Hi, I've got a new one for you. A flight research group that works with city fire services wants a pilotless electric aircraft that takes off and lands upright. It flies up beside tall buildings, delivers equipment and brings people down: four seats, or 450 kg of cargo. They'll run their own trials and swap electronics between flights, so those must be easy to reach. Plan on 30 a year, at a works cost under €300,000 each.

Their permit is written for 750 kg empty, so 1,200 kg at take-off. I want four minutes of hover at full load. Their chargers and test benches are for 700 V batteries. If any one motor, battery or computer dies, it still has to land under control. It will brush against railings, so nothing at its sides may reach a blade. It works in rain and in wind up to force 7. It should take a touchdown at 1.4 m/s, with the lift still on, without bending anything, and if it rolls over the cabin must hold up its weight. It parks, doors shut, in a bay 6.5 m long and 4 m wide, and people need to get in from either side.

We're a sheet-metal and machining shop. Nobody here lays up composites and we have no autoclave. There are four fitters, so please don't give me eight different versions of the same thing to build.

# The design

**Lift inside four metres**

The parking bay and the railings decide the layout. I size for 1,290 kg rather than the permitted 1,200, because my weight sum with cables and coolant comes out there. That is 12.65 kN to hold up.

The efficient answer is four large open rotors. With a nose a metre wide between them, 4 m leaves room for 1.5 m each. Together they would hover on an ideal 345 kW (T^1.5/√(2ρA), A = 7.1 m²). But their blades reach the edge of the aircraft. If one stops, its opposite must idle too, and the remaining pair turns the same way, so yaw is lost.

I choose eight ducted fans of 650 mm bore, two in line in each of four stub wings. Each must lift 1.6 kN. The air leaves at √(1,600/(1.2 × 0.309)) = 66 m/s, which costs an ideal 53 kW per fan, or 420 kW in all. That is the price of shielding and of being able to lose one. The blade tips stay some 150 mm inside the wing's edge.

Neighbouring fans turn opposite ways. Every axis leans 8° inboard at the top. This costs 1% of lift and gives an outer fan a yaw lever of 1.95 m × sin 8° = 0.27 m, where shaft torque alone gives 0.08 m. On the outer fans the two oppose and leave 0.19 m; on the inner ones they add up to 0.23 m.

**One drive, built eight times**

The cost aim and four fitters call for one drive in every position: 240 a year, with only the blades left- and right-handed. A gearbox would allow a smaller motor but adds oil, wear and another way to stop, so the fan sits directly on the shaft.

Hover needs about 125 Nm at 5,200 rpm, or 68 kW. I buy a frameless motor kit, 190 mm across and 100 mm long, rated at 145 Nm, with 230 Nm for a minute. At 145 Nm its gap shear is 145/(2π × 0.075² × 0.1) = 41 kPa, which calls for water cooling. The stator therefore sits in a grooved sleeve inside an extruded, bored housing. A double-row 3206 bearing takes the fan's pull against a shoulder in the upper cover; I allow 2.95 kN, the peak lift of fan and duct together. A 6005 floats at the other end on a wave washer.

At 7,000 rpm a blade pulls about 25 kN. Two 10 mm shoulder screws in double shear hold it at 25,000/(4 × 78.5) = 80 MPa. The blades are forged in 7075-T6 and the hub is turned from the same alloy.

**Getting the lift past the cabin**

A carbon shell would be the light answer, but we can't lay one up. I use 0.91 mm pressed 6061-T4 skins, bonded to folded tabs on laser-cut frames. Glass tape backs the seams.

Two box-tube spars, 76.2 × 25.4 × 2 mm, run right across the aircraft at each row of fans, with the motors bolted between them. At full pull one spar end carries 1.48 kN at 0.6 m outboard of its frame bolt: 0.89 kNm on 6.96 cm³, or 128 MPa. The inner fans' frames pass this straight to two keel channels under the floor, the outer fans' frames by way of sloping booms of the same outside section with 3 mm walls. The flight computers limit total lift to 16 kN. I estimate 2.9 kNm in each keel then, so 135 MPa at a tapped hole (21.5 cm³). The keels are bonded, not welded, to the floor frames at mid-span, where welding would soften them.

Two 9.53 mm plate hoops stand against the cabin frames for the roll-over. Each yields at about 1.6 kNm.

**Power that survives a fault**

One large battery would be lighter in boxes and wiring, but it is a single failure. Four packs lie under the floor, each of four 175 V, 3.4 kWh modules in series, which makes 700 V. Hover draws about 575 kW with drive losses. With one pack dead, the others give 575/(3 × 0.7) = 274 A each, of the 280 A they are rated for.

The packs feed a left and a right bus, and every inverter takes power and commands from both. Three flight computers send demands and the inverters follow the middle one. Leads and hoses run between each pair of spars, through a moulded bracket behind the duct wall, to the motor. Losses of some 30 kW go to two radiators, under slotted hatches in nose and tail.

**Doors between wings**

The wings leave only 550 mm of doorway at the sill, but 1,140 mm above them. A door hinged at its front edge would swing its lower half into the front wing. Mine hinge at the roof and open 70°. The open door weighs about 39 Nm on its hinge and a 450 N gas strut lifts about 48. Wind at 17 m/s, the top of force 7, can press 0.6 × 17² = 173 Pa on the door's square metre, 0.5 m from the hinge: 87 Nm, where the strut has 9 to spare. That would drop the door on someone, so the strut has a steel shroud, which falls behind the end of its tube when the door is fully up. It holds (87 − 9)/0.108 = 720 N until a hand pushes it back in line. Ribs, two box beams and a rail stiffen each door against wind.

**Landing**

Sprung legs with dampers would mean four more bought assemblies to service. Two bent steel arches do the springing themselves. At 4 g each leg takes 12.65 kN, 0.375 m outboard of its post: 4.7 kNm on 3.97 cm³, or about 1,190 MPa. So the gear is 42CrMo4, hardened to 42 HRC after welding. It springs 70 mm, which absorbs √(4 × 9.81 × 0.07) = 1.66 m/s while the fans carry the weight. Rubber bushes let the tubes rock in their clamps.

**Building and servicing it**

Thirty a year suits laser-cut sheet, sawn tube and pressings. Moulds pay for the duct brackets and spinners, at 240 each. The single avionics cover is printed.

The frame goes together in a jig with trays and spars. Motors are built on the bench and slid into their ducts. Then come lower skins, packs, floor and cabin, upper skins, doors, skids and finally the fans. Inverters, distribution boxes and pumps come out through four screwed lids in dashboard and rear shelf. The front lids lie behind the screen. The rear ones and the flight computers lie behind the rear seats, whose bench comes out on eight bolts. The packs are slower: seats and floor must come out first.

**Check against the brief**

- Bay: met, 5.6 m by 3.53 m with doors shut.
- 750 kg empty and 1,200 at take-off: missed, at about 840 and 1,290 kg. Aluminium skins and the power for one fan out are what I pay for. Can the group's permit be raised? It must also cover the guards and the heavier structure, motors and packs called for below, which themselves take more lift.
- Four seats or 450 kg, and four minutes: to be tested. 54.4 kWh at 575 kW is 5.7 minutes. But my estimates of lift at 5,200 rpm range from 1.26 to 1.6 kN per fan. At the low end the fans need about 5,860 rpm and 159 Nm, above the motor's continuous rating; the packs exceed their 280 A, and the time falls to about four minutes, with no charge left to land on. A thrust stand comes first.
- One motor dead: to be tested. I estimate 13.1 kN of trimmed lift against 12.65, a thin margin, and peak torque lasts only a minute. At my low figure it is 13.1 × 1.26/1.6 = 10.3 kN, so motors and fans must grow to last the descent.
- One battery dead: missed once the packs sag below 575/(3 × 0.28) = 685 V, as they will while emptying, so the modules need a higher current rating in any case. Above that it is to be tested, since 274 A of 280 rests on the same thrust figure. With the lower thrust it is at least 274 × (1.6/1.26)^1.5 = 392 A, which needs stronger modules, switchgear above its present 350 A, and leads and ties to match.
- One computer dead: to be tested with its software; the vote of three allows for it.
- Blades out of reach from the sides: met, by about 150 mm. Whether a railing's push can close the 4 mm between duct and blade tip is still to be calculated. From above and below: missed, since the ducts are open there. Wire guards must keep hands off the blades at both ends, and they cost lift; the lower one can be coarse, since the blades sit far up the duct. The upper one lies close to them, so it must be fine or stand off as a basket, and the thrust stand has to show which costs less.
- 700 V: met, at 4 × 175 V. Full, 192 cells at 4.2 V make 806 V: charging must stop below 800 V, or the 800 V units need a higher rating.
- Rain and force 7: to be tested, once I know how much lift a 17 m/s side wind takes for tilt and yaw. Drains sit at the low points of duct collars, radiator bays, equipment bays and cabin, and of the spaces round the gear posts, where the frames would otherwise hold the water back.
- Touchdown at 1.4 m/s: to be tested. Landing level, the arches allow 1.66; the welded joints and a landing on one skid need drop tests. Beyond 4 g the arches bend.
- Roll-over: to be tested, after working out a hoop's bending with half the weight, 6.3 kN, on one roof corner. Its welds yield below 1.6 kNm.
- Electronics easy to reach: missed, since screen and rear seats stand in the way. The screen needs a quick release, the rear seats folding backs that lock upright against the harness, and the lids and computer cover quarter-turn fasteners.
- Entry from either side: met, by a door on each, 550 mm wide at the sill.
- No lay-up: missed at the seams, where some 93 m of glass tape go on wet in epoxy. Bonded aluminium straps must replace it.
- No eight versions: met by the drives, missed by the wing skins, eight different pressings. Front and rear wings must become alike, which leaves four.
- €300,000: not costed; the parts list must be priced before release. One drive throughout, bought motor kits, shared tube sizes and sheet skins serve it.

Two more weak spots. If both outer fans at one end pull 2.95 kN and the skins carry nothing, each boom sees 2.95 × 0.74 m/9.9 cm³ = 220 MPa, close to yield for 6061-T6. With one of them stopped, the other puts (1.21 + 0.44)/0.88 = 1.9 times its pull on its own boom, so the skins must share the load, and that needs a load test. Without them it sees 1.9 × 220 = 418 MPa and breaks, and its keel takes 1.9 × 2.95 × 0.94 m = 5.3 kNm, where I sized it for 2.9. Boom, keel and the bolts between them must all be heavier. Welds to the cabin frames soften the keels near that peak, so bonding or bolts must replace them. And the slender blades pass a flapping resonance at about 3,560 rpm, so the inverters take every run-up and run-down between 3,300 and 3,800 rpm within half a second. That isn't enough with an outer fan stopped. For most lift, the other outer fan at that end and the far inner pair then pull fully, and the near inner pair 1.12 times one fan's peak between them. That leaves each far outer fan (1.95 + 1.12 × 1.1 − 2 × 1.1)/(2 × 1.95) = 25% of its peak pull, or 7,000 × √0.25 = 3,500 rpm, for the whole descent. The flight computers must trim every fan clear of that band, which can cost some of the thin lift margin.

The model below lacks these changes; all three hold up its release:

1. Measure thrust with guards on, then settle the trim with a fan out and size drive and packs.
2. Redraw booms, keels, ducts, wings and seams.
3. Reweigh for the permit; free the lids.

design.py (build123d, millimetres) builds the pieces and their assembly, and ends with product, the parts list, where each made piece names the folder of its shop programs. Its other words: bodies: what moves as one, the first standing still; joins: how the copies of a body hold; joints: a tree, each at 0 in the pose drawn; loops: pins that close a linkage; cables: drawn only; order: each copy with the way it comes from, and how far; show: about six seconds of the product at work; carries: the load of its use; yearly: how many are made in a year; spec: the ratings, loads, sizes and flows of such a product; drives: what moves each axis; tools: tool points with their payload; balances: it walks, flies, swims or balances. Part 1 of 5:

FILE: design.py
"""Pilotless four-seat eVTOL with eight ducted fans in four stub wings. x across, y to the tail, z up, skids on z = 0."""
import math
from collections import namedtuple
from functools import cache
from itertools import pairwise

from build123d import *
from build123d.topology import SkipClean


def sin(a):
    return math.sin(math.radians(a))


def cos(a):
    return math.cos(math.radians(a))


def ring(radius, count, start=0):
    return [(radius * cos(start + 360 * k / count), radius * sin(start + 360 * k / count)) for k in range(count)]


def corners(x, y):
    return [(-x, -y), (x, -y), (x, y), (-x, y)]


Drill = namedtuple("Drill", "at along d depth tap tap_depth pitch", defaults=(0, 0, 0))
UP, DOWN = (Align.CENTER, Align.CENTER, Align.MIN), (Align.CENTER, Align.CENTER, Align.MAX)
BOTH = (-1, 1)  # left and right, front and rear, lower and upper
BOND, LEAD, SLIP = 0.08, 0.5, 0.15  # bond line; lead-in chamfer; play a side in a laser-cut opening

# ---- Fan axes and ducts ----
OUTER_ROW, INNER_ROW = (1210, 1950), (1305, 1100)  # x and y of a duct's outlet
ROWS = [(OUTER_ROW[0], -OUTER_ROW[1]), (INNER_ROW[0], -INNER_ROW[1]), INNER_ROW, OUTER_ROW]
OUTLET_Z, CANT = 690, 8  # each axis leans inboard at the top
HANDS = (1, -1, -1, 1, 1, -1, -1, 1)  # neighbours turn opposite ways; 1 is anticlockwise from above
DUCT_R, DUCT_H, DUCT_T = 325, 255, 1.21
LIP_R, LIP_FLANGE, LIP_SKIRT = 30, 12, 30  # the inlet lip laps over the barrel and holds it round at the fan
RING_R, RING_FLANGE, RING_SKIRT, OUTLET_PLAY = 6, 10, 15, 1.5  # the outlet ring does so below, and covers the play in the wing's opening
BARREL_H, SKIRT_R = DUCT_H - LIP_R, DUCT_R + DUCT_T + 0.2  # the skirts slip over the barrel, with room for the epoxy
OUTLET_FOOT, INLET_FOOT = 400, 420  # radii at which the duct collars run out into the wing
LEAD_WAYS = {"U": (-24, 106, 12), "V": (0, 106, 12), "W": (24, 106, 12), "encoder": (-50, 102, 6), "feed": (-50, 126, 14), "return": (50, 102, 14)}  # y, z, diameter in the duct wall
PHASE_SLOT, LEAD_HOLE_D = (76, 27), 16  # the plugs pass through them
LEAD_WINDOW = (62, 91, 139)  # half width, bottom, top
BRACKET_Z, BRACKET_T, BRACKET_FOOT, DRAFT = (84, 156), 4, 20, 0.6

# ---- Hull lines: the inside of the skins ----
SKIN_T = 0.91
SEAM, TAPE_W, TAPE_T = 0.26, 30, 0.5  # every seam is filled, and backed by a glass tape that joins its two panels
WAIST_Z = 840  # upper and lower skins meet here
NOSE_Y, TAIL_Y, END_R = -2770, 2820, 10
HULL = [  # y, keel z, belly half width, wing root depth, edge x, edge y; then wing crown, cabin half width and roof z
    (-2755, 770, 130, 35, 190, -2750, 30, 130, 895),
    (-2660, 660, 330, 70, 480, -2640, 50, 300, 965),
    (-2500, 545, 580, 120, 860, -2520, 55, 450, 1015),
    (-2300, 440, 635, 165, 1290, -2450, 70, 540, 1075),
    (-2100, 360, 655, 195, 1610, -2350, 90, 580, 1175),
    (-1850, 300, 675, 200, 1750, -2010, 105, 610, 1325),
    (-1520, 268, 695, 195, 1770, -1500, 110, 660, 1590),
    (-1200, 256, 715, 195, 1765, -980, 110, 700, 1710),
    (-930, 254, 735, 195, 1610, -610, 105, 720, 1740),
    (-690, 254, 755, 195, 1250, -470, 90, 740, 1750),
    (-450, 254, 770, 195, 970, -330, 90, 760, 1750),
    (-150, 254, 770, 195, 820, -150, 90, 760, 1750),
    (300, 254, 755, 195, 805, 300, 90, 760, 1750),
    (590, 254, 735, 195, 850, 580, 90, 760, 1750),
    (790, 254, 715, 195, 1160, 640, 85, 735, 1725),
    (990, 256, 700, 195, 1600, 610, 100, 715, 1685),
    (1220, 260, 675, 195, 1780, 950, 110, 690, 1615),
    (1500, 276, 625, 195, 1760, 1550, 110, 650, 1490),
    (1800, 316, 555, 195, 1675, 2070, 105, 595, 1340),
    (2070, 405, 490, 185, 1500, 2450, 90, 530, 1210),
    (2320, 520, 420, 150, 1000, 2490, 65, 440, 1090),
    (2580, 660, 300, 90, 520, 2600, 50, 310, 985),
    (2795, 775, 130, 35, 190, 2790, 30, 130, 895),
]
LAST = len(HULL) + 1  # u counts stations along a line, from 0 at the nose
WAIST, RIDGE = 42, 84  # lines run from nose to tail, numbered up the right side from 0 at the keel
GIRTH = (0, 15, 29, 40, 49, 59, 71, 81, 90, 99, 109, 121, 131, 140, 151, 165, 180)  # where the control points lie on the round nose and tail
ROUND_FROM, ROUND_OVER = 2250, 450  # the wing roots fade into nose and tail
FLANK_Y, FLANK_RUN = 1000, 320  # between the wings the roots fade into the cabin's side
ROOT_X, ROOT_SLOPE = 940, 0.105  # the seam between wings and hull in plan
MID_SEAM, CABIN_SEAM, BAY_SEAM, BEYOND = -20, 985, 1835, 2900  # cross seams
ROOF_X, ROOF_END_X = 570, 430  # half width of the roof, and of the windscreen's foot
PLUG_D = 24  # closes the tip of nose and tail
OUTLET_VENTS, INLET_VENTS = (10, [(1893, 2047)]), (9, [(2230, 2335), (2345, 2450)])  # slots in a row, and each row's y from and to: 0.09 m2 out and 0.11 m2 in for 0.45 m3/s
VENT_W, VENT_PITCH, VENT_CORNER, DRAIN_D = 60, 68, 8, 6  # the radiators' air, and the rain that comes with it
BILGE_DRAIN_YS, COLLAR_DRAIN = (-985, -480, 240, 600, 985), (-DUCT_R - 20, 0, 2)  # the lowest points between the frames from one gear frame to the other, and of a duct's collar from its outlet
HATCH_X, HATCH_Y, HATCH_CORNER, HATCH_LAP, HATCH_LINES = 352, (1890, 2050), 3, 22, (RIDGE - 6, RIDGE + 5)  # the opening over each radiator
ANTENNA_YS, LIDAR_Y, STEM_D, CHARGE_Y, CHARGE_D = (-800, 1120), -600, 16, 2540, 60  # two antennas 1.9 m apart give the heading

# ---- Doors and glazing ----
DOORWAY = [(-150, 535), (400, 535), (455, 900), (630, 1080), (630, 1800), (-510, 1800), (-510, 1110), (-190, 930)]  # y, z
DOOR_WINDOWS = [  # between the frame's pillar and waist rail
    [(-110, 630), (55, 630), (55, 830), (-130, 830)], [(-110, 875), (55, 875), (55, 1520), (-460, 1520), (-460, 1140), (-110, 945)],
    [(95, 630), (365, 630), (393, 830), (95, 830)], [(95, 875), (365, 875), (580, 1100), (580, 1520), (95, 1520)],
]
DOOR_PANE = [(-140, 540), (392, 540), (445, 905), (615, 1085), (615, 1550), (-495, 1550), (-495, 1117), (-180, 937)]
DOOR_CORNER, DOOR_LAP, DOOR_OUT, DOOR_T, GLASS_T, GLASS_LAP, FOAM_T = 60, 15, 3.0, 1.52, 2.1, 25, 3
BEAD_W, BEAD_T = 12, 3  # the panes float on an elastic bead, which takes their 1 mm of growth
DOOR_OPEN = 70  # gull wing
STRUT_FOOT, STRUT_HEAD = (-20, -120), (142, -356)  # x and z of the gas strut's pins from the hinge
STRUT_D, STRUT_ROD_D, STRUT_TUBE, STRUT_EYE = 18, 8, (12, 215), (20, 24.6)
STRUT_SHROUD = (23, 21, 4)  # outside, bore and thickness of its end; it locks the open door
HINGE_LINE, HINGE_Y, HINGE_L, HINGE_OUT, HINGE_R, LEAF_T, HINGE_BOLTS = 73, 75, 380, 15, 9, 4, (-160, -50, 50, 160)
HINGE_BAR, RAIL_X, RAIL_H, DOOR_RIB_W, DOOR_RIB_T, DOOR_RIB_LINE = (38.1, 9.525), 554, 55, 40, 4.76, 24  # what carries the open door
DOOR_BEAM_W, DOOR_BEAM_WALL, DOOR_BEAM_L, END_RIB_LINE = 31.75, 1.6, 540, 63  # a box along the hinge holds a rib at each edge of the door
DOOR_RAIL, DOOR_RAIL_Y, DOOR_RAIL_W = Pos(770, 0, 1040) * Rot(0, -13, 0), (-365, 575), (25, 60)  # its underside, square to the skin; its width at the ends and at the rib
JAMB_YS, JAMB_LINE, JAMB_HEAD = (DOORWAY[5][0] - 12, DOORWAY[4][0] + 12), 60, (15, 50)  # the doorway's upright edges; their heads lie so far down the roof rail
LATCH_LINE, LATCH_YS, LATCH_D, LATCH_COLLAR = 21, (130, 290), 20, (28, 8)  # the two cams of a door bear 900 N
CAM_DEPTH, CAM_L, CAM_W, CAM_T, CAM_SQUARE, CAM_LEVER = 16, 66, 28, 4.76, 8, (50, 30)
SILL = Pos(747, 0, 522) * Rot(0, 20, 0)  # its underside, square to the skin that it is bonded to
SILL_W, SILL_Y, SILL_T, SILL_WEB = 42, (-170, 500), 6.35, 50
LEDGE_X, LEDGE_Y, LEDGE_TABS, LEDGE_TAB_W = 660, (-170, 430), (-155, -95, *range(45, 400, 80)), 45  # carries the floor's edge in the doorway
KEEPER_SLOT, KEEPER_RAMP, SENSOR, SENSOR_OVER = (12, 104), 2, (10, 28, 16), 3  # a sensor juts over the back of its slot, toward the shut cam

# ---- Skid gear ----
GEAR_D, SKID_WALL, CROSS_WALL = 44.45, 1.6, 3.18  # hardened to 42 HRC after welding: the arches spring 70 mm to 4 g at 1200 MPa, a sink of 1.6 m/s; beyond it they bend
SKID_X, SKID_TAIL, SKID_BEND_Y, SKID_BEND_R, SKID_BEND, SKID_TIP = 960, 1510, -1440, 400, 45, 80
GEAR_Y, CROSS_Z, CROSS_BEND_R, CROSS_BEND = INNER_ROW[1], 215, 250, 50
SHOE_S, SHOE_SPIGOT, SHOE_BORE = (8, 32, 57), 37.8, 25  # tip, shoulder and end, from the skid's axis
POST_X, POST_D, POST_WALL, POST_TOP, POST_PINS = 585, 66.675, 6.35, 370, (260, 352)  # heights from the cross tube's axis
CLAMP_L, CLAMP_BORE, CLAMP_H, CLAMP_W, EAR_T, CLAMP_BOLT_Y = 70, 62, 36.5, 110, 10.5, 46  # the ears meet when the bush is squeezed 10%
BUSH_D, BUSH_LAND, BUSH_FLARE, BUSH_COLLAR = 64, 30, 9, (72, 10)  # the cross tube rocks in rubber, so its bending doesn't pry the clamp

# ---- Frame ----
SPAR_Z, SPAR_H, SPAR_W, SPAR_WALL, SPAR_CORNER, SPAR_GAP, SPAR_PAST, SPAR_BOLT_X, ACCESS_D = 765, 76.2, 25.4, 2, 3, 105, 70, 690, 15
SPAR_TOP = SPAR_Z + SPAR_H / 2
FRAME_T, BOW_T, HOOP_T, RIB_T = 1.9, 3.42, 9.53, 1.21
TAB_L, LOWER_TABS, UPPER_TABS, FLOOR_TABS, RIB_TABS = 22, range(1, 27, 2), range(60, 84, 2), (1, 3, 5, 7, 12, 14), (*range(27, 39, 2), *range(46, 58, 2))  # the skins are bonded to tabs beside these lines
FLOOR_FRAME_YS = (0, 480)
FRAME_OFF = SPAR_GAP + SPAR_W + FRAME_T / 2  # a frame lies against each spar
CABIN_Y, GEAR_FRAME_Y = INNER_ROW[1] - FRAME_OFF, INNER_ROW[1] + FRAME_OFF
BAY_FRAME_Y, END_FRAME_Y = OUTER_ROW[1] - FRAME_OFF, OUTER_ROW[1] + FRAME_OFF
BAY_Y = (INNER_ROW[1] + OUTER_ROW[1]) / 2
HOOP_Y, HOOP_W, HOOP_FOOT, HOOP_LINE = CABIN_Y - (FRAME_T + HOOP_T) / 2, 65, 690, 63  # a hoop yields at 1.6 kNm
SHOULDER_LINE, RIB_X, WINDOW_R = 60, 810, 20
KEEL_X, KEEL_Z, KEEL_W, KEEL_WEB, KEEL_FLANGE, KEEL_BOLT_X = 455, (345, 440), 42, 3, 6, 478  # 2.9 kNm and 135 MPa at 16 kN, to which the flight computers limit the whole lift
KEEL_L = 2 * GEAR_FRAME_Y - FRAME_T
BOOM_RISE, BOOM_ENDS, BOOM_WALL, BOOM_BOLTS, BOOM_ACCESS_D = 11.5, (-118, 1020), 3, (-90, 110), 18  # carries a keel on to the outer fans; lengths from the gear
HARD_T, CHEEK_H, HARD_L, HARD_SCREWS = 4.76, 128, 2 * FRAME_OFF - FRAME_T, (-60, 60)
LEG_WINDOW, CABLE_WINDOW, AIR_WINDOW = (425, 715), (110, 405, 560, 700), (-390, 390, 545, 710)  # half width and top; x from, x to, z from, z to
WING_WINDOW = (450, 640, 590, 700)  # the inner fans' leads pass outboard of the footwell
BILGE_HOLES, HOSE_Z, HOSE_X = ([(135 * k, 362) for k in (-2, -1, 1, 2)], 110), 308, 10  # for lightness; the packs' coolant runs between them
COIL_R, COIL_DROP = 48, 17  # a spare turn of hose at each coupling of an outer pack lets it be coupled while it hangs over its seat
RIB_HOLES = [(950, 800, 150), (1150, 820, 140), (1340, 840, 120), (1510, 855, 90)]  # x, z, diameter
LOOM = (505, 408, 84, 42)  # the cable way under the floor: x, z, width, height
GROMMET_LINING, GROMMET_LIP = 3, 1.2

# ---- Battery, floor and cabin ----
PACK_YS, PACK_L, PACK_W, PACK_H, PACK_T, PACK_FLANGE, PACK_BOLT_YS = (-720, -240, 240, 720), 906, 460, 115, 1.52, 42, (-150, -105, 105, 150)
LID_T, LID_SKIRT, CORNER_GAP = 0.38, 15, 0.3
PACK_PORT_Z, PACK_PORT_D, KEEL_PORT_D = 392, 40, 56
COLD_PLATE, PACK_VENT_AT, PACK_VENT_D, PACK_VENT_L, PACK_VENT_SLANT = (720, 420, 5), (370, -170), 40, 44.5, 8
PACK_FLOOR = KEEL_Z[1] - PACK_H + PACK_T
MODULE, MODULE_XS, TERMINAL_Y = (180, 440, 105), (-355, -170, 15, 200), 190
SERVICE_X, SWITCHGEAR, SWITCHGEAR_BOLTS, MONITOR, MONITOR_Y, MONITOR_BOLTS = 370, (110, 220, 90), corners(40, 95), (120, 80, 30), 170, [(-45, 0), (45, 0)]
LID_PAD, LID_PADS_AT = (610, 100, PACK_H - MODULE[2]), [(-15, -115), (-15, 50)]  # keeps a trodden lid off the terminals
FLOOR_Z, FLOOR_T, FLOOR_L, END_FLOOR_X, MIDDLE_FLOOR_X, FOOTBOARD_X = KEEL_Z[1] + PACK_T + LID_T, 6, 475, 600, 680, 400  # one board over each pack
BENCH_YS, BENCH_L, BENCH_W, BENCH_H, BENCH_FLANGE, BENCH_T = PACK_YS[1::2], 924, 350, 130, 35, 1.9
BENCH_BAR = (25, 330, 6.35)  # 9 g on two seats pulls 6.2 kN on each rear bolt
BENCH_Z = FLOOR_Z + FLOOR_T
SEAT_X, SEAT_W, SEAT_BOLTS = 232, 440, corners(150, 145)
SEAT_SIDE = [(-280, 0), (180, 0), (380, 780), (320, 795), (115, 95), (-280, 115)]  # y, z
SEAT_FRONT = [(300, -100), (300, 480), (125, 620), (110, 900)]  # x, z
SHELF_X, SHELF_Y, SHELF_T, SHELF_LIP = 560, (975, BAY_FRAME_Y - FRAME_T / 2), 1.21, 35
SHELF_SCREWS, SHELF_LIP_SCREWS = [(x, INNER_ROW[1] + y) for x, y in corners(500, SPAR_GAP + SPAR_W / 2)], (-280, 280)
SHELF_Z, SHELF_PORT_Y, PORT_D = SPAR_TOP + SHELF_T, 1400, 50
BAY_LID, BAY_LID_X, BAY_LID_LAP, BAY_LID_SCREWS = (300, 560), 375, 20, corners(140, 180)  # inverters, boxes and pumps come out by these
BEARER_X, BEARER_W, BEARER_WALL = 178, 19.05, 1.6
SCREEN, SCREEN_LEAN, STAND_W, STAND_Y, STAND_L, STAND_T, VESA, VESA_UP = (720, 410, 28), 20, 240, (1030, 1180), 310, 2.28, corners(50, 50), 235
STAND_BOLTS = [(x, INNER_ROW[1] + 45 + y) for x, y in corners(95, 20)]
CONSOLE, CONSOLE_Z, STOP_Y, START_Y, BUTTON_D = (80, 1020, 50), 1640, 475, 415, 22.3  # overhead, under 650 mm from each shoulder
COMPUTER, COMPUTER_CORNER, COMPUTER_HOLES, COMPUTER_XS, COMPUTER_Y, PCB_T, STANDOFF_H = (100, 80), 3, corners(44, 34), (-125, 0, 125), 1530, 1.6, 8
COVER, COVER_Y, COVER_WALL, COVER_SCREWS = (400, 240, 60), 1475, 2.5, corners(210, 80)
COVER_PORT_Z, LAMP_Y, COMPUTER_PLUG_X, SHELF_UNIT, UNIT_XS, UNIT_BOLTS = 30, 19, 12, (120, 170, 70), (-200, 0, 200), corners(45, 70)

# ---- Equipment bays ----
TRAY_Z, TRAY_X, TRAY_Y, TRAY_T, TRAY_LIP, TRAY_BOLT = 450, 420, BAY_FRAME_Y - BAY_Y - FRAME_T / 2, 1.9, 38, (155, 22)
BEARERS_AT = [(BEARER_X, SPAR_TOP), (240, TRAY_Z - TRAY_T)]  # x and top of the pair under each shelf, and under each tray
INVERTER, INVERTER_AT, INVERTER_BOLTS = (200, 190, 70), (295, 115), ring(87, 2, 90)
INVERTER_PORTS = {"U": (70, -24, 12), "V": (70, 0, 12), "W": (70, 24, 12), "encoder": (70, -55, 6), "feed": (70, 60, 14), "near": (-60, 0, 20), "far": (-25, -45, 20), "cold": (-60, 60, 14)}
BOX, BOX_X, BOX_Y, BOX_BOLTS = (150, 300, 90), 85, -90, ring(142, 2, 90)
BOX_PORTS = {
    "drive": [(x, y + 40, 20) for x, y in corners(40, 22)], "pack": [(0, -112, 24)], "tie": [(0, -76, 20)], "charge": [(0, 105, 16)],
    "cabin": [(x, y + SHELF_PORT_Y - BAY_Y - BOX_Y, 6) for x, y in ring(15, 6, 30)], "cooling": [(-35, 110, 6), (35, 110, 6)], "sensor": [(0, 65, 6)], "latch": [(-50, -125, 4)],
}
PUMP, PUMP_Y, PUMP_BOLTS = (230, 150, 110), 180, ring(107, 2)
PUMP_PORTS = {
    "cold": [(x, y, 14) for x, y in corners(85, 20)], "return": [(x, y, 14) for x, y in corners(50, 20)],
    "hot core": [(-15, 10, 18), (15, 10, 18)], "cool core": [(-30, 55, 14), (30, 55, 14)], "power": [(-20, -55, 6), (20, -55, 6)],
}
SOCKET_H, TAPPED_DEPTH, FOOT_T = 16, 18, 5
RADIATOR, RADIATOR_SCREWS, BAFFLE_X = (640, 240, 70), corners(335, SPAR_GAP + SPAR_W / 2), HATCH_X + 3
ALTIMETER, ALTIMETER_Z, ALTIMETER_BOLTS, ALTIMETER_WINDOW, HORN_L = (90, 60, 50), 500, (-30, 30), 50, 55

MOTOR_Z, MOTOR_R, BARREL_R, PAD_X, MOUNT_X, RIB_W, MOUNT_PLAY = (10, 156), 113, 104, 112, 60, 18, 0.05
SEAT_RS, SEAT_STEPS, SEAT_TAPER = (98.5, 99.5, 100.5), (47, 133), 3  # the bore widens past each O-ring's seat, so neither ring rubs over a port
LOWER_R, SLEEVE_Z, SPIGOT_H, COVER_T, FIT, SPIGOT_FIT = 96, (38, 152), 4, 6, 0.025, 0.07
STATOR_R, AIR_GAP, STACK_Z, END_TURNS, END_TURNS_R = (76, 95), 1, (40, 140), 9, (78, 90)  # 41 kPa of shear in the gap at 145 Nm; the winding stands 3 mm from all metal
ROTOR_Z, ROTOR_RIM, ROTOR_HUB_R, ROTOR_WEB = (37, 127), 8, 22, 8
O_RING_Z, O_CORD, O_GROOVE, O_DEPTH = (43, 130), 2, 2.65, 1.5
JACKET_Z, JACKET_R, CHANNEL_W, CHANNEL_PITCH, HEADER_X = (53, 125), 96.75, 2, 3.5, 97  # 21 channels between two headers, 0.1 m2
LAND_Z, SLEEVE_SCREW_Z, SLEEVE_NOTCH = 138, 145, 6.35
COVER_SCREWS_AT, POCKETS_AT, POCKET_D, POCKET_DEPTH, WEEP_X = ring(107.5, 4, 45), ring(66, 6, 30), 52, 6, -88
MOUNT_BOLTS = [(-MOUNT_X, 64), (-MOUNT_X, 103), (MOUNT_X, 67)]  # x, z
PHASES, PLUG_Z, PLUG_L = (-34, 0, 34), 25, 36
FEED_Z, RETURN_Z, ELBOW_OUT, ELBOW_DROP, NIPPLE_L, FITTING_THREAD = 95, 117, 16, 149, 28, 8  # the return leaves at the jacket's highest point, and takes the air with it
TAIL_BEARING, TAIL_BEARING_Z, BALL_D = (25, 47, 12), 12, 6.35  # 6005: bore, outside, width
BEARING_SPRING = (39.4, 46.9, 2)  # bore, outside, fitted height; it presses on the floating outer ring, so that the balls don't skid
SPRING_SEAT_Z = TAIL_BEARING_Z - BEARING_SPRING[2]
THRUST_BEARING, THRUST_Z = (30, 62, 23.8), 136.2  # 3206 double-row angular contact
THRUST_TOP = THRUST_Z + THRUST_BEARING[2]
CLIP_GROOVE = (32.5, 2.15)  # DIN 472, 62 x 2
SEAL, NOSE_Z = (38, 52, 7), 170  # DIN 3760
SHAFT_Z, FAN_SEAT_R, NUT_R, THREAD_Z, BEARING_GRIP = (10, 243), 14, 10, 211.5, 0.01  # bearing seats k5
MAGNET_FLATS, MAGNET_H = 13, 5.5  # the magnet is swaged into a brass screw, clear of the steel that would short its field
KEY, KEYS = (8, 7, 32), [(11, 82), (10, 192)]  # DIN 6885 A 8 x 7 x 32; floor radius and z of each keyway
BOARD_R, BOARD_Z, BOARD_SCREWS = 33, 2, ring(28.5, 2, 90)
CAP_R, CAP_FLANGE_R, CAP_Z, CAP_WALL, CAP_PLUG_Z, CAP_SCREWS = 35, 48, -23, 4, -11, ring(43, 3)

BLADES, FAN_Z, HUB_R, HUB_Z, BOSS_R, HUB_T, TANG_T, TANG_W, PLATE_T = 5, 200, 85, (173, 213), 25, 7, 12, 36, 6.35
BLADE_BOLT_RS, SHOULDER, SHOULDER_THREAD = (46, 70), (10, 25), (8, 13)  # ISO 7379: a blade pulls 25 kN at 7000 rpm, 80 MPa on two ground shoulders in double shear
TRIM_R = 74  # blades are matched within 0.2 g; the fan is balanced to G 2.5 by set screws in hub and clamp, which aren't drawn
# Fan and duct lift 1.6 kN at 5200 rpm and 125 Nm, the hover at full load; and 2.95 kN at 7000 rpm and 225 Nm.
# With any one fan stopped, and roll, pitch and yaw trimmed, the other seven lift 13.1 kN or more.
# The blades are slender at the root, so that they flap between once and twice a turn above 3560 rpm; no fan may be trimmed to stay between 3300 and 3800
AEROFOILS = [(100, 60, 30, 10), (116, 82, 53, 6.5), (140, 100, 53, 5), (175, 104, 47, 4.2), (215, 98, 41, 4), (265, 87, 34.5, 4), (319, 72, 29.5, 3.6), (321, 69, 29.5, 1.8)]  # radius, chord, pitch angle, thickness
CAMBER, BLADE_EDGE, PLATE_Z = 0.04, 1.8, FAN_Z + TANG_T / 2
SPINNER_H, SPINNER_WALL, SPINNER_SEAT_Z = 72, 2.5, 247


# ======== Helpers ========
def at(place, x, y, z):
    return (place * Pos(x, y, z)).position


def along(place, x, y, z):
    return at(place, x, y, z) - place.position


def facing(point, way):
    """A place whose z points that way."""
    return Plane(point, z_dir=way).location


def other_side(p):
    return Vector(-p.X, p.Y, p.Z)


def mirrored(place, up=1):
    return Plane(other_side(place.position), x_dir=other_side(along(place, 1, 0, 0)), z_dir=other_side(along(place, 0, 0, up))).location


def turned_to(end):
    """Leaves what is at the rear or right, and turns it about to the front or left."""
    return Rot(0, 0, 90 - 90 * end)


def fan_place(x, y, side=1):
    """A duct's frame: origin in its outlet, z along the fan's axis, x outboard."""
    return Pos(side * x, y, OUTLET_Z) * turned_to(side) * Rot(0, -CANT, 0)


def outline(points, radius=0, plane=Plane.XY):
    face = Face(Wire.make_polygon(points))
    return plane * (face.fillet_2d(radius, face.vertices()) if radius else face)


def half_section(points):
    """The sketch of a round piece, from (radius, z) corners."""
    return outline(points, plane=Plane.XZ)


def band(r0, r1, z0, z1):
    return [(r0, z0), (r1, z0), (r1, z1), (r0, z1)]


def rod(point, way, d, length):
    return Solid.make_cylinder(d / 2, length, Plane(point, z_dir=way))


def drilled(holes):
    """What drills and taps take out."""
    def hole(h):
        mouth = [(h.tap / 2, -1), (h.tap / 2, h.tap_depth), (h.d / 2, h.tap_depth)] if h.tap else [(h.d / 2, -1)]
        return Solid.revolve(half_section([(0, -1), *mouth, (h.d / 2, h.depth), (0, h.depth + 0.3 * h.d)]), 360, Axis.Z)

    return [facing(h.at, h.along) * hole(h) for h in holes]


def left_hand(piece, plane=Plane.YZ):
    with SkipClean(), BuildPart() as left:
        add(piece.mirror(plane))
    return left.part


# ======== Hull surfaces ========
def oval(y, keel, edge_x, edge_y, roof):
    """Control points of half a round section, from keel to roof."""
    slim = min(WAIST_Z - keel, roof - WAIST_Z)
    depth = lambda a: slim + abs(cos(a)) ** 0.5 * ((WAIST_Z - keel if a < 90 else roof - WAIST_Z) - slim)
    return [Vector(edge_x * sin(a), y + (edge_y - y) * sin(a) ** 2, WAIST_Z - cos(a) * depth(a)) for a in GIRTH]


def station(y, keel, belly, under, edge_x, edge_y, crown, cabin, roof):
    """Control points of half a section: belly, wing underside, edge, wing top, cabin."""
    low, high, root, sill = WAIST_Z - under, WAIST_Z + 0.4 * crown, 1.03 * belly, 1.02 * cabin
    flank = max(0, 1 - (edge_x - sill) / FLANK_RUN) if abs(y) < FLANK_Y else 0
    wing = lambda x, f, z: Vector(x + (edge_x - x) * f, y + (edge_y - y) * f, z)
    points = [
        *(Vector(f * belly, y, keel + g * (low - keel)) for f, g in ((0, 0), (0.42, 0.04), (0.82, 0.17), (0.98, 0.58))),
        *(wing(root, f, low + g * under) for f, g in ((0, 0), (0.33, 0.27), (0.8, 0.7), (1, 0.8), (1, 1), (1, 1.2))),
        wing(sill, 0.88, WAIST_Z + crown), wing(sill, 0.35, WAIST_Z + 0.8 * crown * (1 + flank)), wing(sill, 0, high + 1.9 * crown * flank),
        *(Vector(f * cabin, y, high + g * (roof - high)) for f, g in ((0.97, 0.4), (0.86, 0.92), (0.42, 1), (0, 1))),
    ]
    fade = min(max((abs(y) - ROUND_FROM) / ROUND_OVER, 0), 1)
    return [p * (1 - fade) + q * fade for p, q in zip(points, oval(y, keel, edge_x, edge_y, roof))]


@cache
def hull_lines():
    """Control points of each line, taken round the stations."""
    def girth(points):
        poles = [*map(other_side, points[:0:-1]), *points]
        spans = len(poles) - 3
        half = Edge.make_bspline(poles, [0, 0, 0, *range(spans + 1), spans, spans, spans], 3).geom_adaptor()
        return [half.Value(spans * (1 + k / WAIST) / 2).Coord() for k in range(WAIST + 1)]

    end = lambda y: oval(y, WAIST_Z - END_R, END_R, y, WAIST_Z + END_R)
    rows = [girth(s[:9]) + girth(s[:7:-1])[-2::-1] for s in (end(NOSE_Y), *(station(*row) for row in HULL), end(TAIL_Y))]
    beyond = lambda p, q: tuple(2 * a - b for a, b in zip(p, q))
    return [[beyond(*line[:2]), *line, beyond(line[-1], line[-2])] for line in zip(*rows)]


def line_coordinate(j, u, axis):
    """Of line j at u: a cubic B-spline. Lines under 0 or over RIDGE lie on the left."""
    if not 0 <= j <= RIDGE:
        return line_coordinate(-j if j < 0 else 2 * RIDGE - j, u, axis) * (1 if axis else -1)
    k = min(max(math.floor(u), 0), LAST - 1)
    t = u - k
    weights = ((1 - t) ** 3, 3 * t**3 - 6 * t * t + 4, 3 * t * (1 + t - t * t) + 1, t**3)
    return sum(w * pole[axis] for w, pole in zip(weights, hull_lines()[j][k : k + 4])) / 6


@cache
def batten(j, u):
    return Vector(*(line_coordinate(j, u, axis) for axis in range(3)))


@cache
def hull_point(j, u, out=0.0):
    """A point on a line or midway between two, so far outside the hull."""
    if j % 1:
        return (hull_point(math.floor(j), u, out) + hull_point(math.ceil(j), u, out)) / 2
    j = int(j)
    if not out:
        return batten(j, u)
    return batten(j, u) + (batten(j, u + 0.001) - batten(j, u - 0.001)).cross(batten(j + 1, u) - batten(j - 1, u)).normalized() * out


@cache
def u_at(y, j=0):
    low, high = 0.0, float(LAST)
    for _ in range(20):
        u = (low + high) / 2
        low, high = (u, high) if sum(line_coordinate(k, u, 1) for k in (math.floor(j), math.ceil(j))) < 2 * y else (low, u)
    return high if y > TAIL_Y else low


@cache
def hull_line(j, u0, u1, out):
    us = [u0, *(k / 2 for k in range(2 * LAST) if u0 + 0.02 < k / 2 < u1 - 0.02), u1]
    ways = [(hull_point(j, u + 0.001, out) - hull_point(j, u - 0.001, out)) / 0.002 for u in (u0, u1)]
    return Edge.make_spline([hull_point(j, u, out) for u in us], ways, parameters=us, scale=False)


def lofted(j0, j1, y0, y1, inner=0.0, outer=SKIN_T):
    """Inside, outside and edge faces of a sheet that is lofted from line to line."""
    js, ruled, (u0, u1) = range(j0, j1), Face.make_surface_from_curves, sorted((u_at(y0), u_at(y1)))
    bays = list(pairwise([u0, *(k for k in range(LAST) if u0 + 0.1 < k < u1 - 0.1), u1]))
    inside, outside = ([ruled(hull_line(j, *bay, t), hull_line(j + 1, *bay, t)) for j in js for bay in bays] for t in (inner, outer))
    rim = [ruled(hull_line(j, *bay, inner), hull_line(j, *bay, outer)) for j in (j0, j1) for bay in bays]
    rim += [ruled(*(Edge.make_line(hull_point(j, u, t), hull_point(j + 1, u, t)) for t in (inner, outer))) for j in js for u in (u0, u1)]
    return inside, outside, rim


def sheet(faces):
    return Solid(Shell([face for group in faces for face in group]))


@cache
def fair_surface(way):
    """The right side's lower (-1) or upper (1) surface as one face."""
    js = range(WAIST + 1) if way < 0 else range(WAIST, RIDGE + 1)
    return Shell.make_loft([Wire([Edge.make_spline([batten(j, k / 2) for j in js], parameters=list(js))]) for k in range(2 * LAST + 1)]).face()


@cache
def collar(way, x, y, spokes=36, steps=7):
    """Rings of the blend from a flat land at a duct's outlet (-1) or inlet (1) toward the wing: those inside, and those outside."""
    place = fan_place(x, y)
    axis = along(place, 0, 0, 1)
    land, level, foot, pulls = (DUCT_R + RING_R + RING_FLANGE + 1, SKIN_T, OUTLET_FOOT, (14, 34)) if way < 0 else (DUCT_R + LIP_R + LIP_FLANGE + 1, DUCT_H - DUCT_T - BOND - SKIN_T, INLET_FOOT, (22, 22))
    grid = []
    for dx, dy in ring(1, spokes):
        out = along(place, dx, dy, 0)
        start = at(place, 0, 0, level) + out * land
        end, normal = fair_surface(way).find_intersection_points(Axis(start + out * (foot - land), axis))[0]
        slope = out - axis * (out.dot(normal) / axis.dot(normal))
        spoke = Edge.make_bezier(start, start + out * pulls[0], end - slope * pulls[1], end).geom_adaptor()
        grid.append([Vector(spoke.Value(i / steps)) for i in range(steps + 1)])
    outward = lambda k, i: ((grid[k][i + 1] - grid[k][i - 1]).cross(grid[(k + 1) % spokes][i] - grid[k - 1][i]).normalized() if i else axis) * way
    hoop = lambda i, t: Edge.make_spline([grid[k][i] + outward(k, i) * t for k in range(spokes)], periodic=True, parameters=list(range(spokes + 1)))
    return [[hoop(i, t) for i in range(steps)] for t in (0, SKIN_T)]


def wing_faces(way, end):
    """The lower (-1) or upper (1) sheet of the right front (-1) or rear (1) wing, with its two collars."""
    *sides, rim = lofted(*sorted((WAIST, WAIST + 20 * way)), 2640 * end, 150 * end)
    foot, rows = OUTLET_FOOT if way < 0 else INLET_FOOT, [row for row in ROWS if row[1] * end > 0]
    with SkipClean():
        sides = [list(Shell(faces).cut(*(fan_place(*row) * Solid.make_cylinder(foot, 700, Plane.XY.offset(-200)) for row in rows)).faces()) for faces in sides]
    for row in rows:
        frame = Plane(fan_place(*row))
        polar = lambda p: (math.hypot((q := frame.to_local_coords(p)).X, q.Y), math.atan2(q.Y, q.X) / math.tau % 1)
        on_foot = lambda p: abs(polar(Vector(p))[0] - foot) < 0.01
        for faces, hoops in zip(sides, collar(way, *row)):
            for edge in [e for f in faces for e in f.edges() if all(map(on_foot, e.vertices())) and on_foot(e @ 0.5)]:
                middle = polar(edge @ 0.5)[1]
                a, b = (min(max(middle + (polar(edge @ k)[1] - middle + 0.5) % 1 - 0.5, 0), 1) for k in (0, 1))
                faces.append(Face.make_surface_from_curves(edge if a < b else edge.reversed(), hoops[-1].trim(min(a, b), max(a, b))))
            sectors = [[hoop.trim(k / 6, (k + 1) / 6) for hoop in hoops] for k in range(6)]
            faces += [Face(Wire([arcs[0] for arcs in sectors])), *(Face.make_surface_from_curves(*pair) for arcs in sectors for pair in pairwise(arcs))]
    return *sides, rim


# ======== Skin panels: a lofted sheet, the outline that it is trimmed to, and what is pierced ========
Panel = namedtuple("Panel", "faces way plan holes door opening slots", defaults=((), False, None, ()))
Pierce = namedtuple("Pierce", "at along d")


def root_x(y):
    return ROOT_X - ROOT_SLOPE * abs(y)


def roof_x(y):
    return ROOF_X - (ROOF_X - ROOF_END_X) * max(abs(y) - CABIN_SEAM, 0) / (BAY_SEAM - CABIN_SEAM)


def strip_plan(half_width, y0, y1):
    y0, y1 = min(y0, y1) + SEAM / 2, max(y0, y1) - SEAM / 2
    return [(half_width(y0), y0), (half_width(y1), y1), (-half_width(y1), y1), (-half_width(y0), y0)]


def doorway(grow=0, points=DOORWAY, corner=DOOR_CORNER):
    """The right door's outline as a solid, from the roof's edge outward."""
    edge = outline(points, corner).outer_wire()
    return Solid.extrude(Plane.YZ.offset(ROOF_X - grow) * Face(edge.offset_2d(grow) if grow else edge), (ROOT_X - ROOF_X, 0, 0))


def on_facet(j, y, out):
    """The frame on the hull midway between lines j and j + 1: z outward, x down the side, y aft."""
    u = u_at(y, j + 0.5)
    down, aft = hull_point(j, u, out) - hull_point(j + 1, u, out), hull_point(j + 0.5, u + 0.01, out) - hull_point(j + 0.5, u - 0.01, out)
    return Plane(hull_point(j + 0.5, u, out), x_dir=down, z_dir=down.cross(aft)).location


ROOF_LEAF, DOOR_LEAF = on_facet(HINGE_LINE + 1, HINGE_Y, SKIN_T), on_facet(HINGE_LINE - 1, HINGE_Y, DOOR_OUT + DOOR_T)
HINGE_AXIS = on_facet(HINGE_LINE, HINGE_Y, HINGE_OUT).position
HINGES = [Pos(0, HINGE_Y, 0) * turned_to(side) * Pos(0, -HINGE_Y, 0) for side in BOTH]
RIGHT_LATCHES = [on_facet(LATCH_LINE, y, DOOR_OUT + DOOR_T + BOND) for y in LATCH_YS]
LATCHES = [*map(mirrored, RIGHT_LATCHES), *RIGHT_LATCHES]
PACKS = [Pos(0, y, PACK_FLOOR) * turned_to(BOTH[k % 2]) for k, y in enumerate(PACK_YS)]


def leaf_holes(leaf):
    return [Pierce(at(leaf, 0, y, 0), along(leaf, 0, 0, 1), 5.5) for y in HINGE_BOLTS]


def tip_hole(end):
    return Pierce(Vector(0, TAIL_Y if end > 0 else NOSE_Y, WAIST_Z), Vector(0, 1, 0), PLUG_D)


def ridge_hole(y, d):
    return Pierce(hull_point(RIDGE, u_at(y)), Vector(0, 0, 1), d)


def wing_panel(way, end):
    radius, level = (DUCT_R + DUCT_T + OUTLET_PLAY, 0) if way < 0 else (DUCT_R + LIP_R, DUCT_H - DUCT_T)
    ducts = [Pierce(at(fan_place(x, y), 0, 0, level), along(fan_place(x, y), 0, 0, 1), 2 * radius) for x, y in ROWS if y * end > 0]
    drains = [Pierce(at(fan_place(x, y), *COLLAR_DRAIN), along(fan_place(x, y), 0, 0, 1), DRAIN_D) for x, y in ROWS if y * end > 0 and way < 0]
    return Panel(wing_faces(way, end), way, [(ROOT_X + SEAM, 0), (root_x(BEYOND) + SEAM, BEYOND * end), (1850, BEYOND * end), (1850, 0)], ducts + drains)


def belly_panel(y0, y1, reach=WAIST, holes=(), door=False):
    return Panel(lofted(-reach, reach, min(y0, y1) - 90, max(y0, y1) + 90), -1, strip_plan(root_x, y0, y1), holes, door=door)


def end_belly_panel(end):
    """A drain lies uphill of each frame; the last is the altimeter's window too."""
    drains = [(BAY_SEAM + TAPE_W, DRAIN_D), (END_FRAME_Y + ALTIMETER[1] / 2, ALTIMETER_WINDOW if end > 0 else DRAIN_D)]
    return belly_panel(BAY_SEAM * end, BEYOND * end, holes=[tip_hole(end), *(Pierce(hull_point(0, u_at(y * end)), Vector(0, 0, 1), d) for y, d in drains)])


def post_notches(end):
    """Two belly panels meet round the gear posts."""
    return [Pierce(Vector(side * POST_X, end * GEAR_Y, 370), Vector(0, 0, 1), POST_D + 3) for side in BOTH]


def bay_belly_panel(end):
    """Its drain lies uphill of the gear frame, at the equipment bay's lowest point."""
    drain = Pierce(hull_point(0, u_at((GEAR_FRAME_Y + TAB_L) * end)), Vector(0, 0, 1), DRAIN_D)
    return belly_panel(GEAR_Y * end, BAY_SEAM * end, 29, [*post_notches(end), drain])


def cabin_belly_panel(end):
    vents = [Pierce(at(pack, *PACK_VENT_AT, -PACK_VENT_L), Vector(0, 0, 1), PACK_VENT_D) for pack in PACKS if pack.position.Y * end > 0]
    drains = [Pierce(hull_point(0, u_at(y)), Vector(0, 0, 1), DRAIN_D) for y in BILGE_DRAIN_YS if y * end > 0]
    return belly_panel(MID_SEAM, GEAR_Y * end, holes=post_notches(end) + vents + drains, door=True)


def vents(count, rows, end):
    return [band(x - VENT_W / 2, x + VENT_W / 2, *sorted((y0 * end, y1 * end))) for y0, y1 in rows for k in range(count) for x in [VENT_PITCH * (k - (count - 1) / 2)]]


def hatch_plan(end, grow=0):
    return strip_plan(lambda y: HATCH_X + grow, (HATCH_Y[0] - grow) * end, (HATCH_Y[1] + grow) * end)


def hatch_screws(end):
    return [on_facet(j, (y + way * HATCH_LAP / 2) * end, 0.0) for y, way in zip(HATCH_Y, BOTH) for j in HATCH_LINES]


def hatch_holes(end, d):
    return [Pierce(place.position, along(place, 0, 0, 1), d) for place in hatch_screws(end)]


def deck_panel(end):
    holes = [tip_hole(end), *hatch_holes(end, 6.4)] + [ridge_hole(CHARGE_Y, CHARGE_D)] * (end > 0)
    return Panel(lofted(WAIST, 3 * WAIST, (BAY_SEAM - 90) * end, BEYOND * end), 1, strip_plan(root_x, BAY_SEAM * end, BEYOND * end), holes, opening=hatch_plan(end), slots=vents(*INLET_VENTS, end))


def hatch_panel(end):
    faces = lofted(RIDGE - 13, RIDGE + 13, BAY_SEAM * end, (END_FRAME_Y + 30) * end, SKIN_T + BOND, 2 * SKIN_T + BOND)
    return Panel(faces, 1, hatch_plan(end, HATCH_LAP), hatch_holes(end, 6), slots=vents(*OUTLET_VENTS, end))


def roof_panel(y0=-CABIN_SEAM, y1=CABIN_SEAM):
    holes = [hole for place in HINGES for hole in leaf_holes(place * ROOF_LEAF)] + [ridge_hole(y, STEM_D) for y in (*ANTENNA_YS, LIDAR_Y)]
    return Panel(lofted(RIDGE - 16, RIDGE + 16, y0 - 30, y1 + 30), 1, strip_plan(roof_x, y0, y1), [hole for hole in holes if y0 < hole.at.Y < y1])


def quarter_panel(end):
    """The cabin's right side ahead of (-1) or behind (1) the door."""
    far = (BAY_SEAM - SEAM / 2) * end
    plan = [(ROOF_X + SEAM, 0), (ROOF_X + SEAM, CABIN_SEAM * end), (roof_x(far) + SEAM, far), (root_x(far), far), (ROOT_X, 0)]
    return Panel(lofted(WAIST, RIDGE - 6, -40 * end, far + 90 * end), 1, plan, door=True)


def pierced(holes):
    return [rod(h.at - h.along * (reach := h.d if h.d < DUCT_R else 3), h.along, h.d, 2 * reach) for h in holes]


def pressed(panel, corner=0):
    with SkipClean(), BuildPart() as skin:
        add(sheet(panel.faces))
        extrude(outline(panel.plan, corner, Plane.XY.offset(WAIST_Z + panel.way * SEAM / 2)), 1000, dir=(0, 0, panel.way), mode=Mode.INTERSECT, clean=False)
        if panel.door:
            add([doorway(), doorway().mirror(Plane.YZ)], mode=Mode.SUBTRACT, clean=False)
        if panel.opening:
            extrude(outline(panel.opening, HATCH_CORNER), 2000, dir=(0, 0, 1), mode=Mode.SUBTRACT, clean=False)
        if panel.slots:
            extrude(Sketch([outline(slot, VENT_CORNER) for slot in panel.slots]), 2000, dir=(0, 0, 1), mode=Mode.SUBTRACT, clean=False)
        if panel.holes:
            add(pierced(panel.holes), mode=Mode.SUBTRACT, clean=False)
    return skin.part


@cache
def wing_skin(way, end):
    return pressed(wing_panel(way, end))


@cache
def quarter_skin(end):
    return pressed(quarter_panel(end))


def make_front_right_wing_underside():
    return wing_skin(-1, -1)


def make_front_left_wing_underside():
    return left_hand(wing_skin(-1, -1))


def make_rear_right_wing_underside():
    return wing_skin(-1, 1)


def make_rear_left_wing_underside():
    return left_hand(wing_skin(-1, 1))


def make_front_right_wing_top():
    return wing_skin(1, -1)


def make_front_left_wing_top():
    return left_hand(wing_skin(1, -1))


def make_rear_right_wing_top():
    return wing_skin(1, 1)


def make_rear_left_wing_top():
    return left_hand(wing_skin(1, 1))


def make_nose_belly():
    return pressed(end_belly_panel(-1))


def make_front_bay_belly():
    return pressed(bay_belly_panel(-1))


def make_front_cabin_belly():
    return pressed(cabin_belly_panel(-1))


def make_rear_cabin_belly():
    return pressed(cabin_belly_panel(1))


def make_rear_bay_belly():
    return pressed(bay_belly_panel(1))


def make_tail_belly():
    return pressed(end_belly_panel(1))


def make_nose_deck():
    return pressed(deck_panel(-1))


def make_tail_deck():
    return pressed(deck_panel(1))


def make_nose_hatch():
    return pressed(hatch_panel(-1), WINDOW_R)


def make_tail_hatch():
    return pressed(hatch_panel(1), WINDOW_R)


def make_roof():
    return pressed(roof_panel())


def make_cabin_back():
    return pressed(roof_panel(CABIN_SEAM, BAY_SEAM))


def make_front_right_quarter():
    return quarter_skin(-1)


def make_front_left_quarter():
    return left_hand(quarter_skin(-1))


def make_rear_right_quarter():
    return quarter_skin(1)


def make_rear_left_quarter():
    return left_hand(quarter_skin(1))


def make_tip_plug():
    with BuildPart() as plug:
        revolve(half_section([(0, -5), (PLUG_D / 2 - 1, -5), (13, -1.5), (PLUG_D / 2, -1.5), (PLUG_D / 2, 1), (15, 1), (11, 3), (0, 4)]))
    return plug.part


# ======== Seam tapes, laid wet on the inside ========
def tape_faces(j0, j1, y0, y1):
    return lofted(*sorted((j0, j1)), y0, y1, -BOND - TAPE_T, -BOND)


def band_plan(edge_x, ys):
    return [(edge_x(y) + side * TAPE_W / 2, y) for side in BOTH for y in ys[::side]]


@cache
def make_root_tape(way=-1, end=-1, side=1):
    if side < 0:
        return left_hand(make_root_tape(way, end, 1))
    return pressed(Panel(tape_faces(WAIST + 2 * way, WAIST + 23 * way, 2640 * end, 150 * end), way, band_plan(root_x, (0, BEYOND * end))))


def make_waist_tape(end=-1, side=1):
    """It is laid on the lower skins, and stands up as a lip for the upper ones."""
    with SkipClean(), BuildPart() as tape:
        add(sheet(tape_faces(side * (WAIST - 2), side * (WAIST + 2), -220 if end < 0 else 470, 2750 * end)))
    return tape.part


def make_cross_tape(way=-1, y=GEAR_Y):
    """Round the gear posts it is four tapes wide."""
    holes = post_notches(math.copysign(1, y)) if abs(y) == GEAR_Y else []
    half, middle, reach = TAPE_W * (2 if holes else 0.5), RIDGE * (way > 0), 15 if y == MID_SEAM else 29
    plan = strip_plan(lambda y: root_x(y) - TAPE_W / 2 - SEAM, y - half, y + half)
    return pressed(Panel(tape_faces(middle - reach, middle + reach, y - half - 60, y + half + 60), way, plan, holes))


@cache
def make_roof_tape(side=1):
    if side < 0:
        return left_hand(make_roof_tape(1))
    ys = -CABIN_SEAM, DOORWAY[5][0]
    return pressed(Panel(tape_faces(RIDGE - 14, RIDGE - 9, ys[0] - TAPE_W, ys[1] + TAPE_W), 1, band_plan(roof_x, ys)))


def make_cabin_back_tape():
    """An H: along both sides of roof and cabin back, and across between them."""
    y0, y1, half = DOORWAY[4][0], BAY_FRAME_Y - FRAME_T, TAPE_W / 2
    right = [(roof_x(y) + dx, y) for dx, y in ((-half, CABIN_SEAM - half), (-half, y0), (half, y0), (half, CABIN_SEAM), (half, y1), (-half, y1), (-half, CABIN_SEAM + half))]
    return pressed(Panel(tape_faces(RIDGE - 14, RIDGE + 14, y0 - TAPE_W, y1 + TAPE_W), 1, both_sides(right)))


# ======== Doors and glazing ========
LATCH_HOLES = [Pierce(latch.position, along(latch, 0, 0, 1), LATCH_D + 2 * BOND) for latch in RIGHT_LATCHES]
DOOR_HOLES = leaf_holes(DOOR_LEAF) + LATCH_HOLES


def door_faces(inner=DOOR_OUT, outer=DOOR_OUT + DOOR_T):
    return lofted(17, HINGE_LINE + 3, -690, 770, inner, outer)


@cache
def make_right_door():
    with SkipClean(), BuildPart() as door:
        add(sheet(door_faces()))
        add(doorway(DOOR_LAP), mode=Mode.INTERSECT)
        add([*(doorway(0, points, WINDOW_R) for points in DOOR_WINDOWS), *pierced(DOOR_HOLES)], mode=Mode.SUBTRACT)
    return door.part


def make_left_door():
    return left_hand(make_right_door())


@cache
def make_right_door_glass():
    inner = DOOR_OUT + DOOR_T + BEAD_T
    with SkipClean(), BuildPart() as glass:
        add(sheet(door_faces(inner, inner + GLASS_T)))
        add(doorway(points=DOOR_PANE), mode=Mode.INTERSECT)
        add(pierced([hole._replace(d=LATCH_COLLAR[0] + 4) for hole in LATCH_HOLES]), mode=Mode.SUBTRACT)
    return glass.part


def make_left_door_glass():
    return left_hand(make_right_door_glass())


@cache
def make_right_door_bead():
    with SkipClean(), BuildPart() as bead:
        add(sheet(door_faces(DOOR_OUT + DOOR_T + BOND, DOOR_OUT + DOOR_T + BEAD_T - BOND)))
        add(doorway(points=DOOR_PANE) - Pos(-2 * BEAD_W, 0, 0) * doorway(-BEAD_W, DOOR_PANE), mode=Mode.INTERSECT)
    return bead.part


def make_left_door_bead():
    return left_hand(make_right_door_bead())

@cache
def make_right_door_seal():
    with SkipClean(), BuildPart() as seal:
        add(sheet(door_faces(SKIN_T + BOND, SKIN_T + BOND + FOAM_T)))  # the shut door squeezes it by a third
        add(doorway(DOOR_LAP - 1), mode=Mode.INTERSECT)
        add(doorway(3), mode=Mode.SUBTRACT)
    return seal.part


def make_left_door_seal():
    return left_hand(make_right_door_seal())


def windscreen_layer(inner, outer, width=0):
    """The pane, or with a width the band along its edge."""
    y0, y1 = -BAY_SEAM - GLASS_LAP, -CABIN_SEAM + GLASS_LAP
    edge = outline(strip_plan(lambda y: roof_x(y) + GLASS_LAP, y0, y1), DOOR_CORNER / 2).outer_wire()
    with SkipClean(), BuildPart() as layer:
        add(sheet(lofted(RIDGE - 15, RIDGE + 15, y0 - 30, y1 + 30, inner, outer)))
        extrude(Face(edge, [edge.offset_2d(-width)] if width else []), 2000, dir=(0, 0, 1), mode=Mode.INTERSECT)
    return layer.part


def make_windscreen():
    return windscreen_layer(SKIN_T + BEAD_T, SKIN_T + BEAD_T + GLASS_T)


def make_windscreen_bead():
    return windscreen_layer(SKIN_T + BOND, SKIN_T + BEAD_T - BOND, BEAD_W)


def hinge_leaf(leaf, toward, knuckles):
    """A leaf on its panel, with a web to each of its knuckles (from y, to y)."""
    with BuildPart() as half:
        with Locations(leaf):
            Box(36, HINGE_L, LEAF_T, align=UP)
        for y0, y1 in knuckles:
            centre, edge = HINGE_AXIS + Vector(0, y0, 0), at(leaf, toward * 15, y0, LEAF_T / 2 + 1)
            with BuildSketch(Plane((centre + edge) / 2, x_dir=centre - edge, z_dir=(0, 1, 0))):
                Rectangle((centre - edge).length, LEAF_T)
                with Locations(((centre - edge).length / 2, 0)):
                    Circle(HINGE_R)
            extrude(amount=y1 - y0)
        pin = rod(HINGE_AXIS - Vector(0, HINGE_L / 2, 0), (0, 1, 0), HINGE_R + 0.1 * (toward < 0), HINGE_L)
        add(pin, mode=Mode.ADD if toward > 0 else Mode.SUBTRACT)
        add(pierced(leaf_holes(leaf)), mode=Mode.SUBTRACT)
    return half.part


def make_hinge_roof_leaf():
    return hinge_leaf(ROOF_LEAF, 1, [(-HINGE_L / 2, -HINGE_L / 4), (HINGE_L / 4, HINGE_L / 2)])


def make_hinge_door_leaf():
    return hinge_leaf(DOOR_LEAF, -1, [(0.1 - HINGE_L / 4, HINGE_L / 4 - 0.1)])


def make_latch_body():
    with BuildPart() as body:
        revolve(half_section([(6.05, 0.1 - CAM_DEPTH), (LATCH_D / 2, 0.1 - CAM_DEPTH), (LATCH_D / 2, 0), (LATCH_COLLAR[0] / 2, 0), *step_down(LATCH_COLLAR[0] / 2, LATCH_COLLAR[1]), (6.05, LATCH_COLLAR[1])]))
    return body.part


def make_latch_handle():
    with BuildPart() as handle:
        add(rod((0, 0, -CAM_DEPTH), (0, 0, 1), 12, CAM_DEPTH + LATCH_COLLAR[1] + 1))
        with BuildSketch(Plane.XY.offset(LATCH_COLLAR[1] + 0.1)):
            SlotOverall(70, 18, rotation=90)
        extrude(amount=12)
        with Locations((0, 0, -CAM_DEPTH)):
            Box(CAM_SQUARE, CAM_SQUARE, CAM_T - 0.3, align=DOWN)
        add(rod((0, 0, -CAM_DEPTH - CAM_T), (0, 0, 1), 5, 12), mode=Mode.SUBTRACT)
    return handle.part


def strut_reach(door_angle=0):
    """From the gas strut's pin on the roof to its pin on the right door."""
    return at(Rot(0, -door_angle, 0), STRUT_HEAD[0], 0, STRUT_HEAD[1]) - Vector(STRUT_FOOT[0], 0, STRUT_FOOT[1])


STRUT_L, STRUT_STROKE, PISTON_L = strut_reach().length, strut_reach(DOOR_OPEN).length - strut_reach().length, 12
STRUT_PINS = [(HINGE_AXIS.X + x, HINGE_AXIS.Z + z) for x, z in (STRUT_FOOT, STRUT_HEAD)]
PISTON_X = STRUT_TUBE[1] - 2 * PISTON_L - STRUT_STROKE


def strut_half(eye_x, *rounds):
    """An eye, and (diameter, from x, to x) along the strut."""
    with BuildPart() as half:
        add([rod((x0, 0, 0), (1, 0, 0), d, x1 - x0) for d, x0, x1 in rounds])
        with Locations((eye_x, 0)):
            Cylinder(STRUT_EYE[0] / 2, STRUT_EYE[1])
            Hole(SHOULDER[0] / 2 + FIT)
    return half.part


def make_strut_tube():
    """Its piston meets the guide at full stroke, and stops the door."""
    with BuildPart() as tube:
        add(strut_half(0, (STRUT_ROD_D, 0, STRUT_TUBE[0]), (STRUT_D, *STRUT_TUBE)))
        for d, length in ((STRUT_D - 3, STRUT_STROKE + 2 * PISTON_L), (STRUT_ROD_D + 2 * FIT, STRUT_L)):
            add(rod((PISTON_X - PISTON_L, 0, 0), (1, 0, 0), d, length), mode=Mode.SUBTRACT)
    return tube.part


def make_strut_rod():
    """Its shroud slides over the tube, and clears the tube's end by 1 mm when the door is up. There it tilts and locks."""
    outside, bore, end_t = STRUT_SHROUD
    start, end = STRUT_TUBE[1] - STRUT_STROKE + 1, STRUT_L - STRUT_EYE[0] / 2 - 2
    with BuildPart() as piston:
        add(rod((start, 0, 0), (1, 0, 0), outside, end - start))
        add(rod((start, 0, 0), (1, 0, 0), bore, end - end_t - start), mode=Mode.SUBTRACT)
        add(strut_half(STRUT_L, (STRUT_ROD_D, PISTON_X, STRUT_L), (STRUT_D - 3 - 2 * FIT, PISTON_X, PISTON_X + PISTON_L)))
    return piston.part


def on_ridge(y, d, height, stem_d):
    """A round unit on the hull's ridge, whose gasket follows the skin."""
    top = hull_point(RIDGE, u_at(y))
    with BuildPart() as unit:
        with Locations(top):
            Cylinder(d / 2, 2 * height)
        fillet(unit.edges().sort_by(Axis.Z)[-1], 8)
        add(sheet(lofted(RIDGE - 5, RIDGE + 5, y - d, y + d, -2.0 * height, SKIN_T + BOND)), mode=Mode.SUBTRACT)
        with Locations(top):
            Cylinder(stem_d / 2, 2 * height - 2)
    return unit.part


def make_satellite_antenna(y=ANTENNA_YS[1]):
    return on_ridge(y, 90, 22, STEM_D - 1)


def make_lidar():
    return on_ridge(LIDAR_Y, 70, 50, STEM_D - 1)


def make_charge_socket():
    return on_ridge(CHARGE_Y, 90, 34, CHARGE_D - 1)


# ======== Frame: plates, drawn as they stand and built lying down ========
Fold = namedtuple("Fold", "plane line base length ear", defaults=(0,))  # a section's middle line, its level stretch that stays flat, its length, and how far its walls reach beyond that
Folded = namedtuple("Folded", "t folds holes web", defaults=((), None))


def hull_section(y, t, first, last, out=-BOND):
    """Corners (x, z) of a plate, t thick, that fits the hull's right side at y between two lines."""
    def corner(j):
        u = u_at(y, j)
        narrow_side = math.copysign(t / 2, (hull_point(j, u, 1.0) - hull_point(j, u)).Y)
        p = hull_point(j, u_at(y + narrow_side, j), out)
        return p.X, p.Z

    return [corner(k / 2) for k in range(2 * first, 2 * last + 1)]


def read_off(line, a):
    """Where a line of (a, b) corners, or its nearest end drawn on, has that a."""
    (a0, b0), (a1, b1) = min(pairwise(line), key=lambda pair: abs(2 * a - pair[0][0] - pair[1][0]) - abs(pair[1][0] - pair[0][0]))
    return b0 + (b1 - b0) * (a - a0) / (a1 - a0)
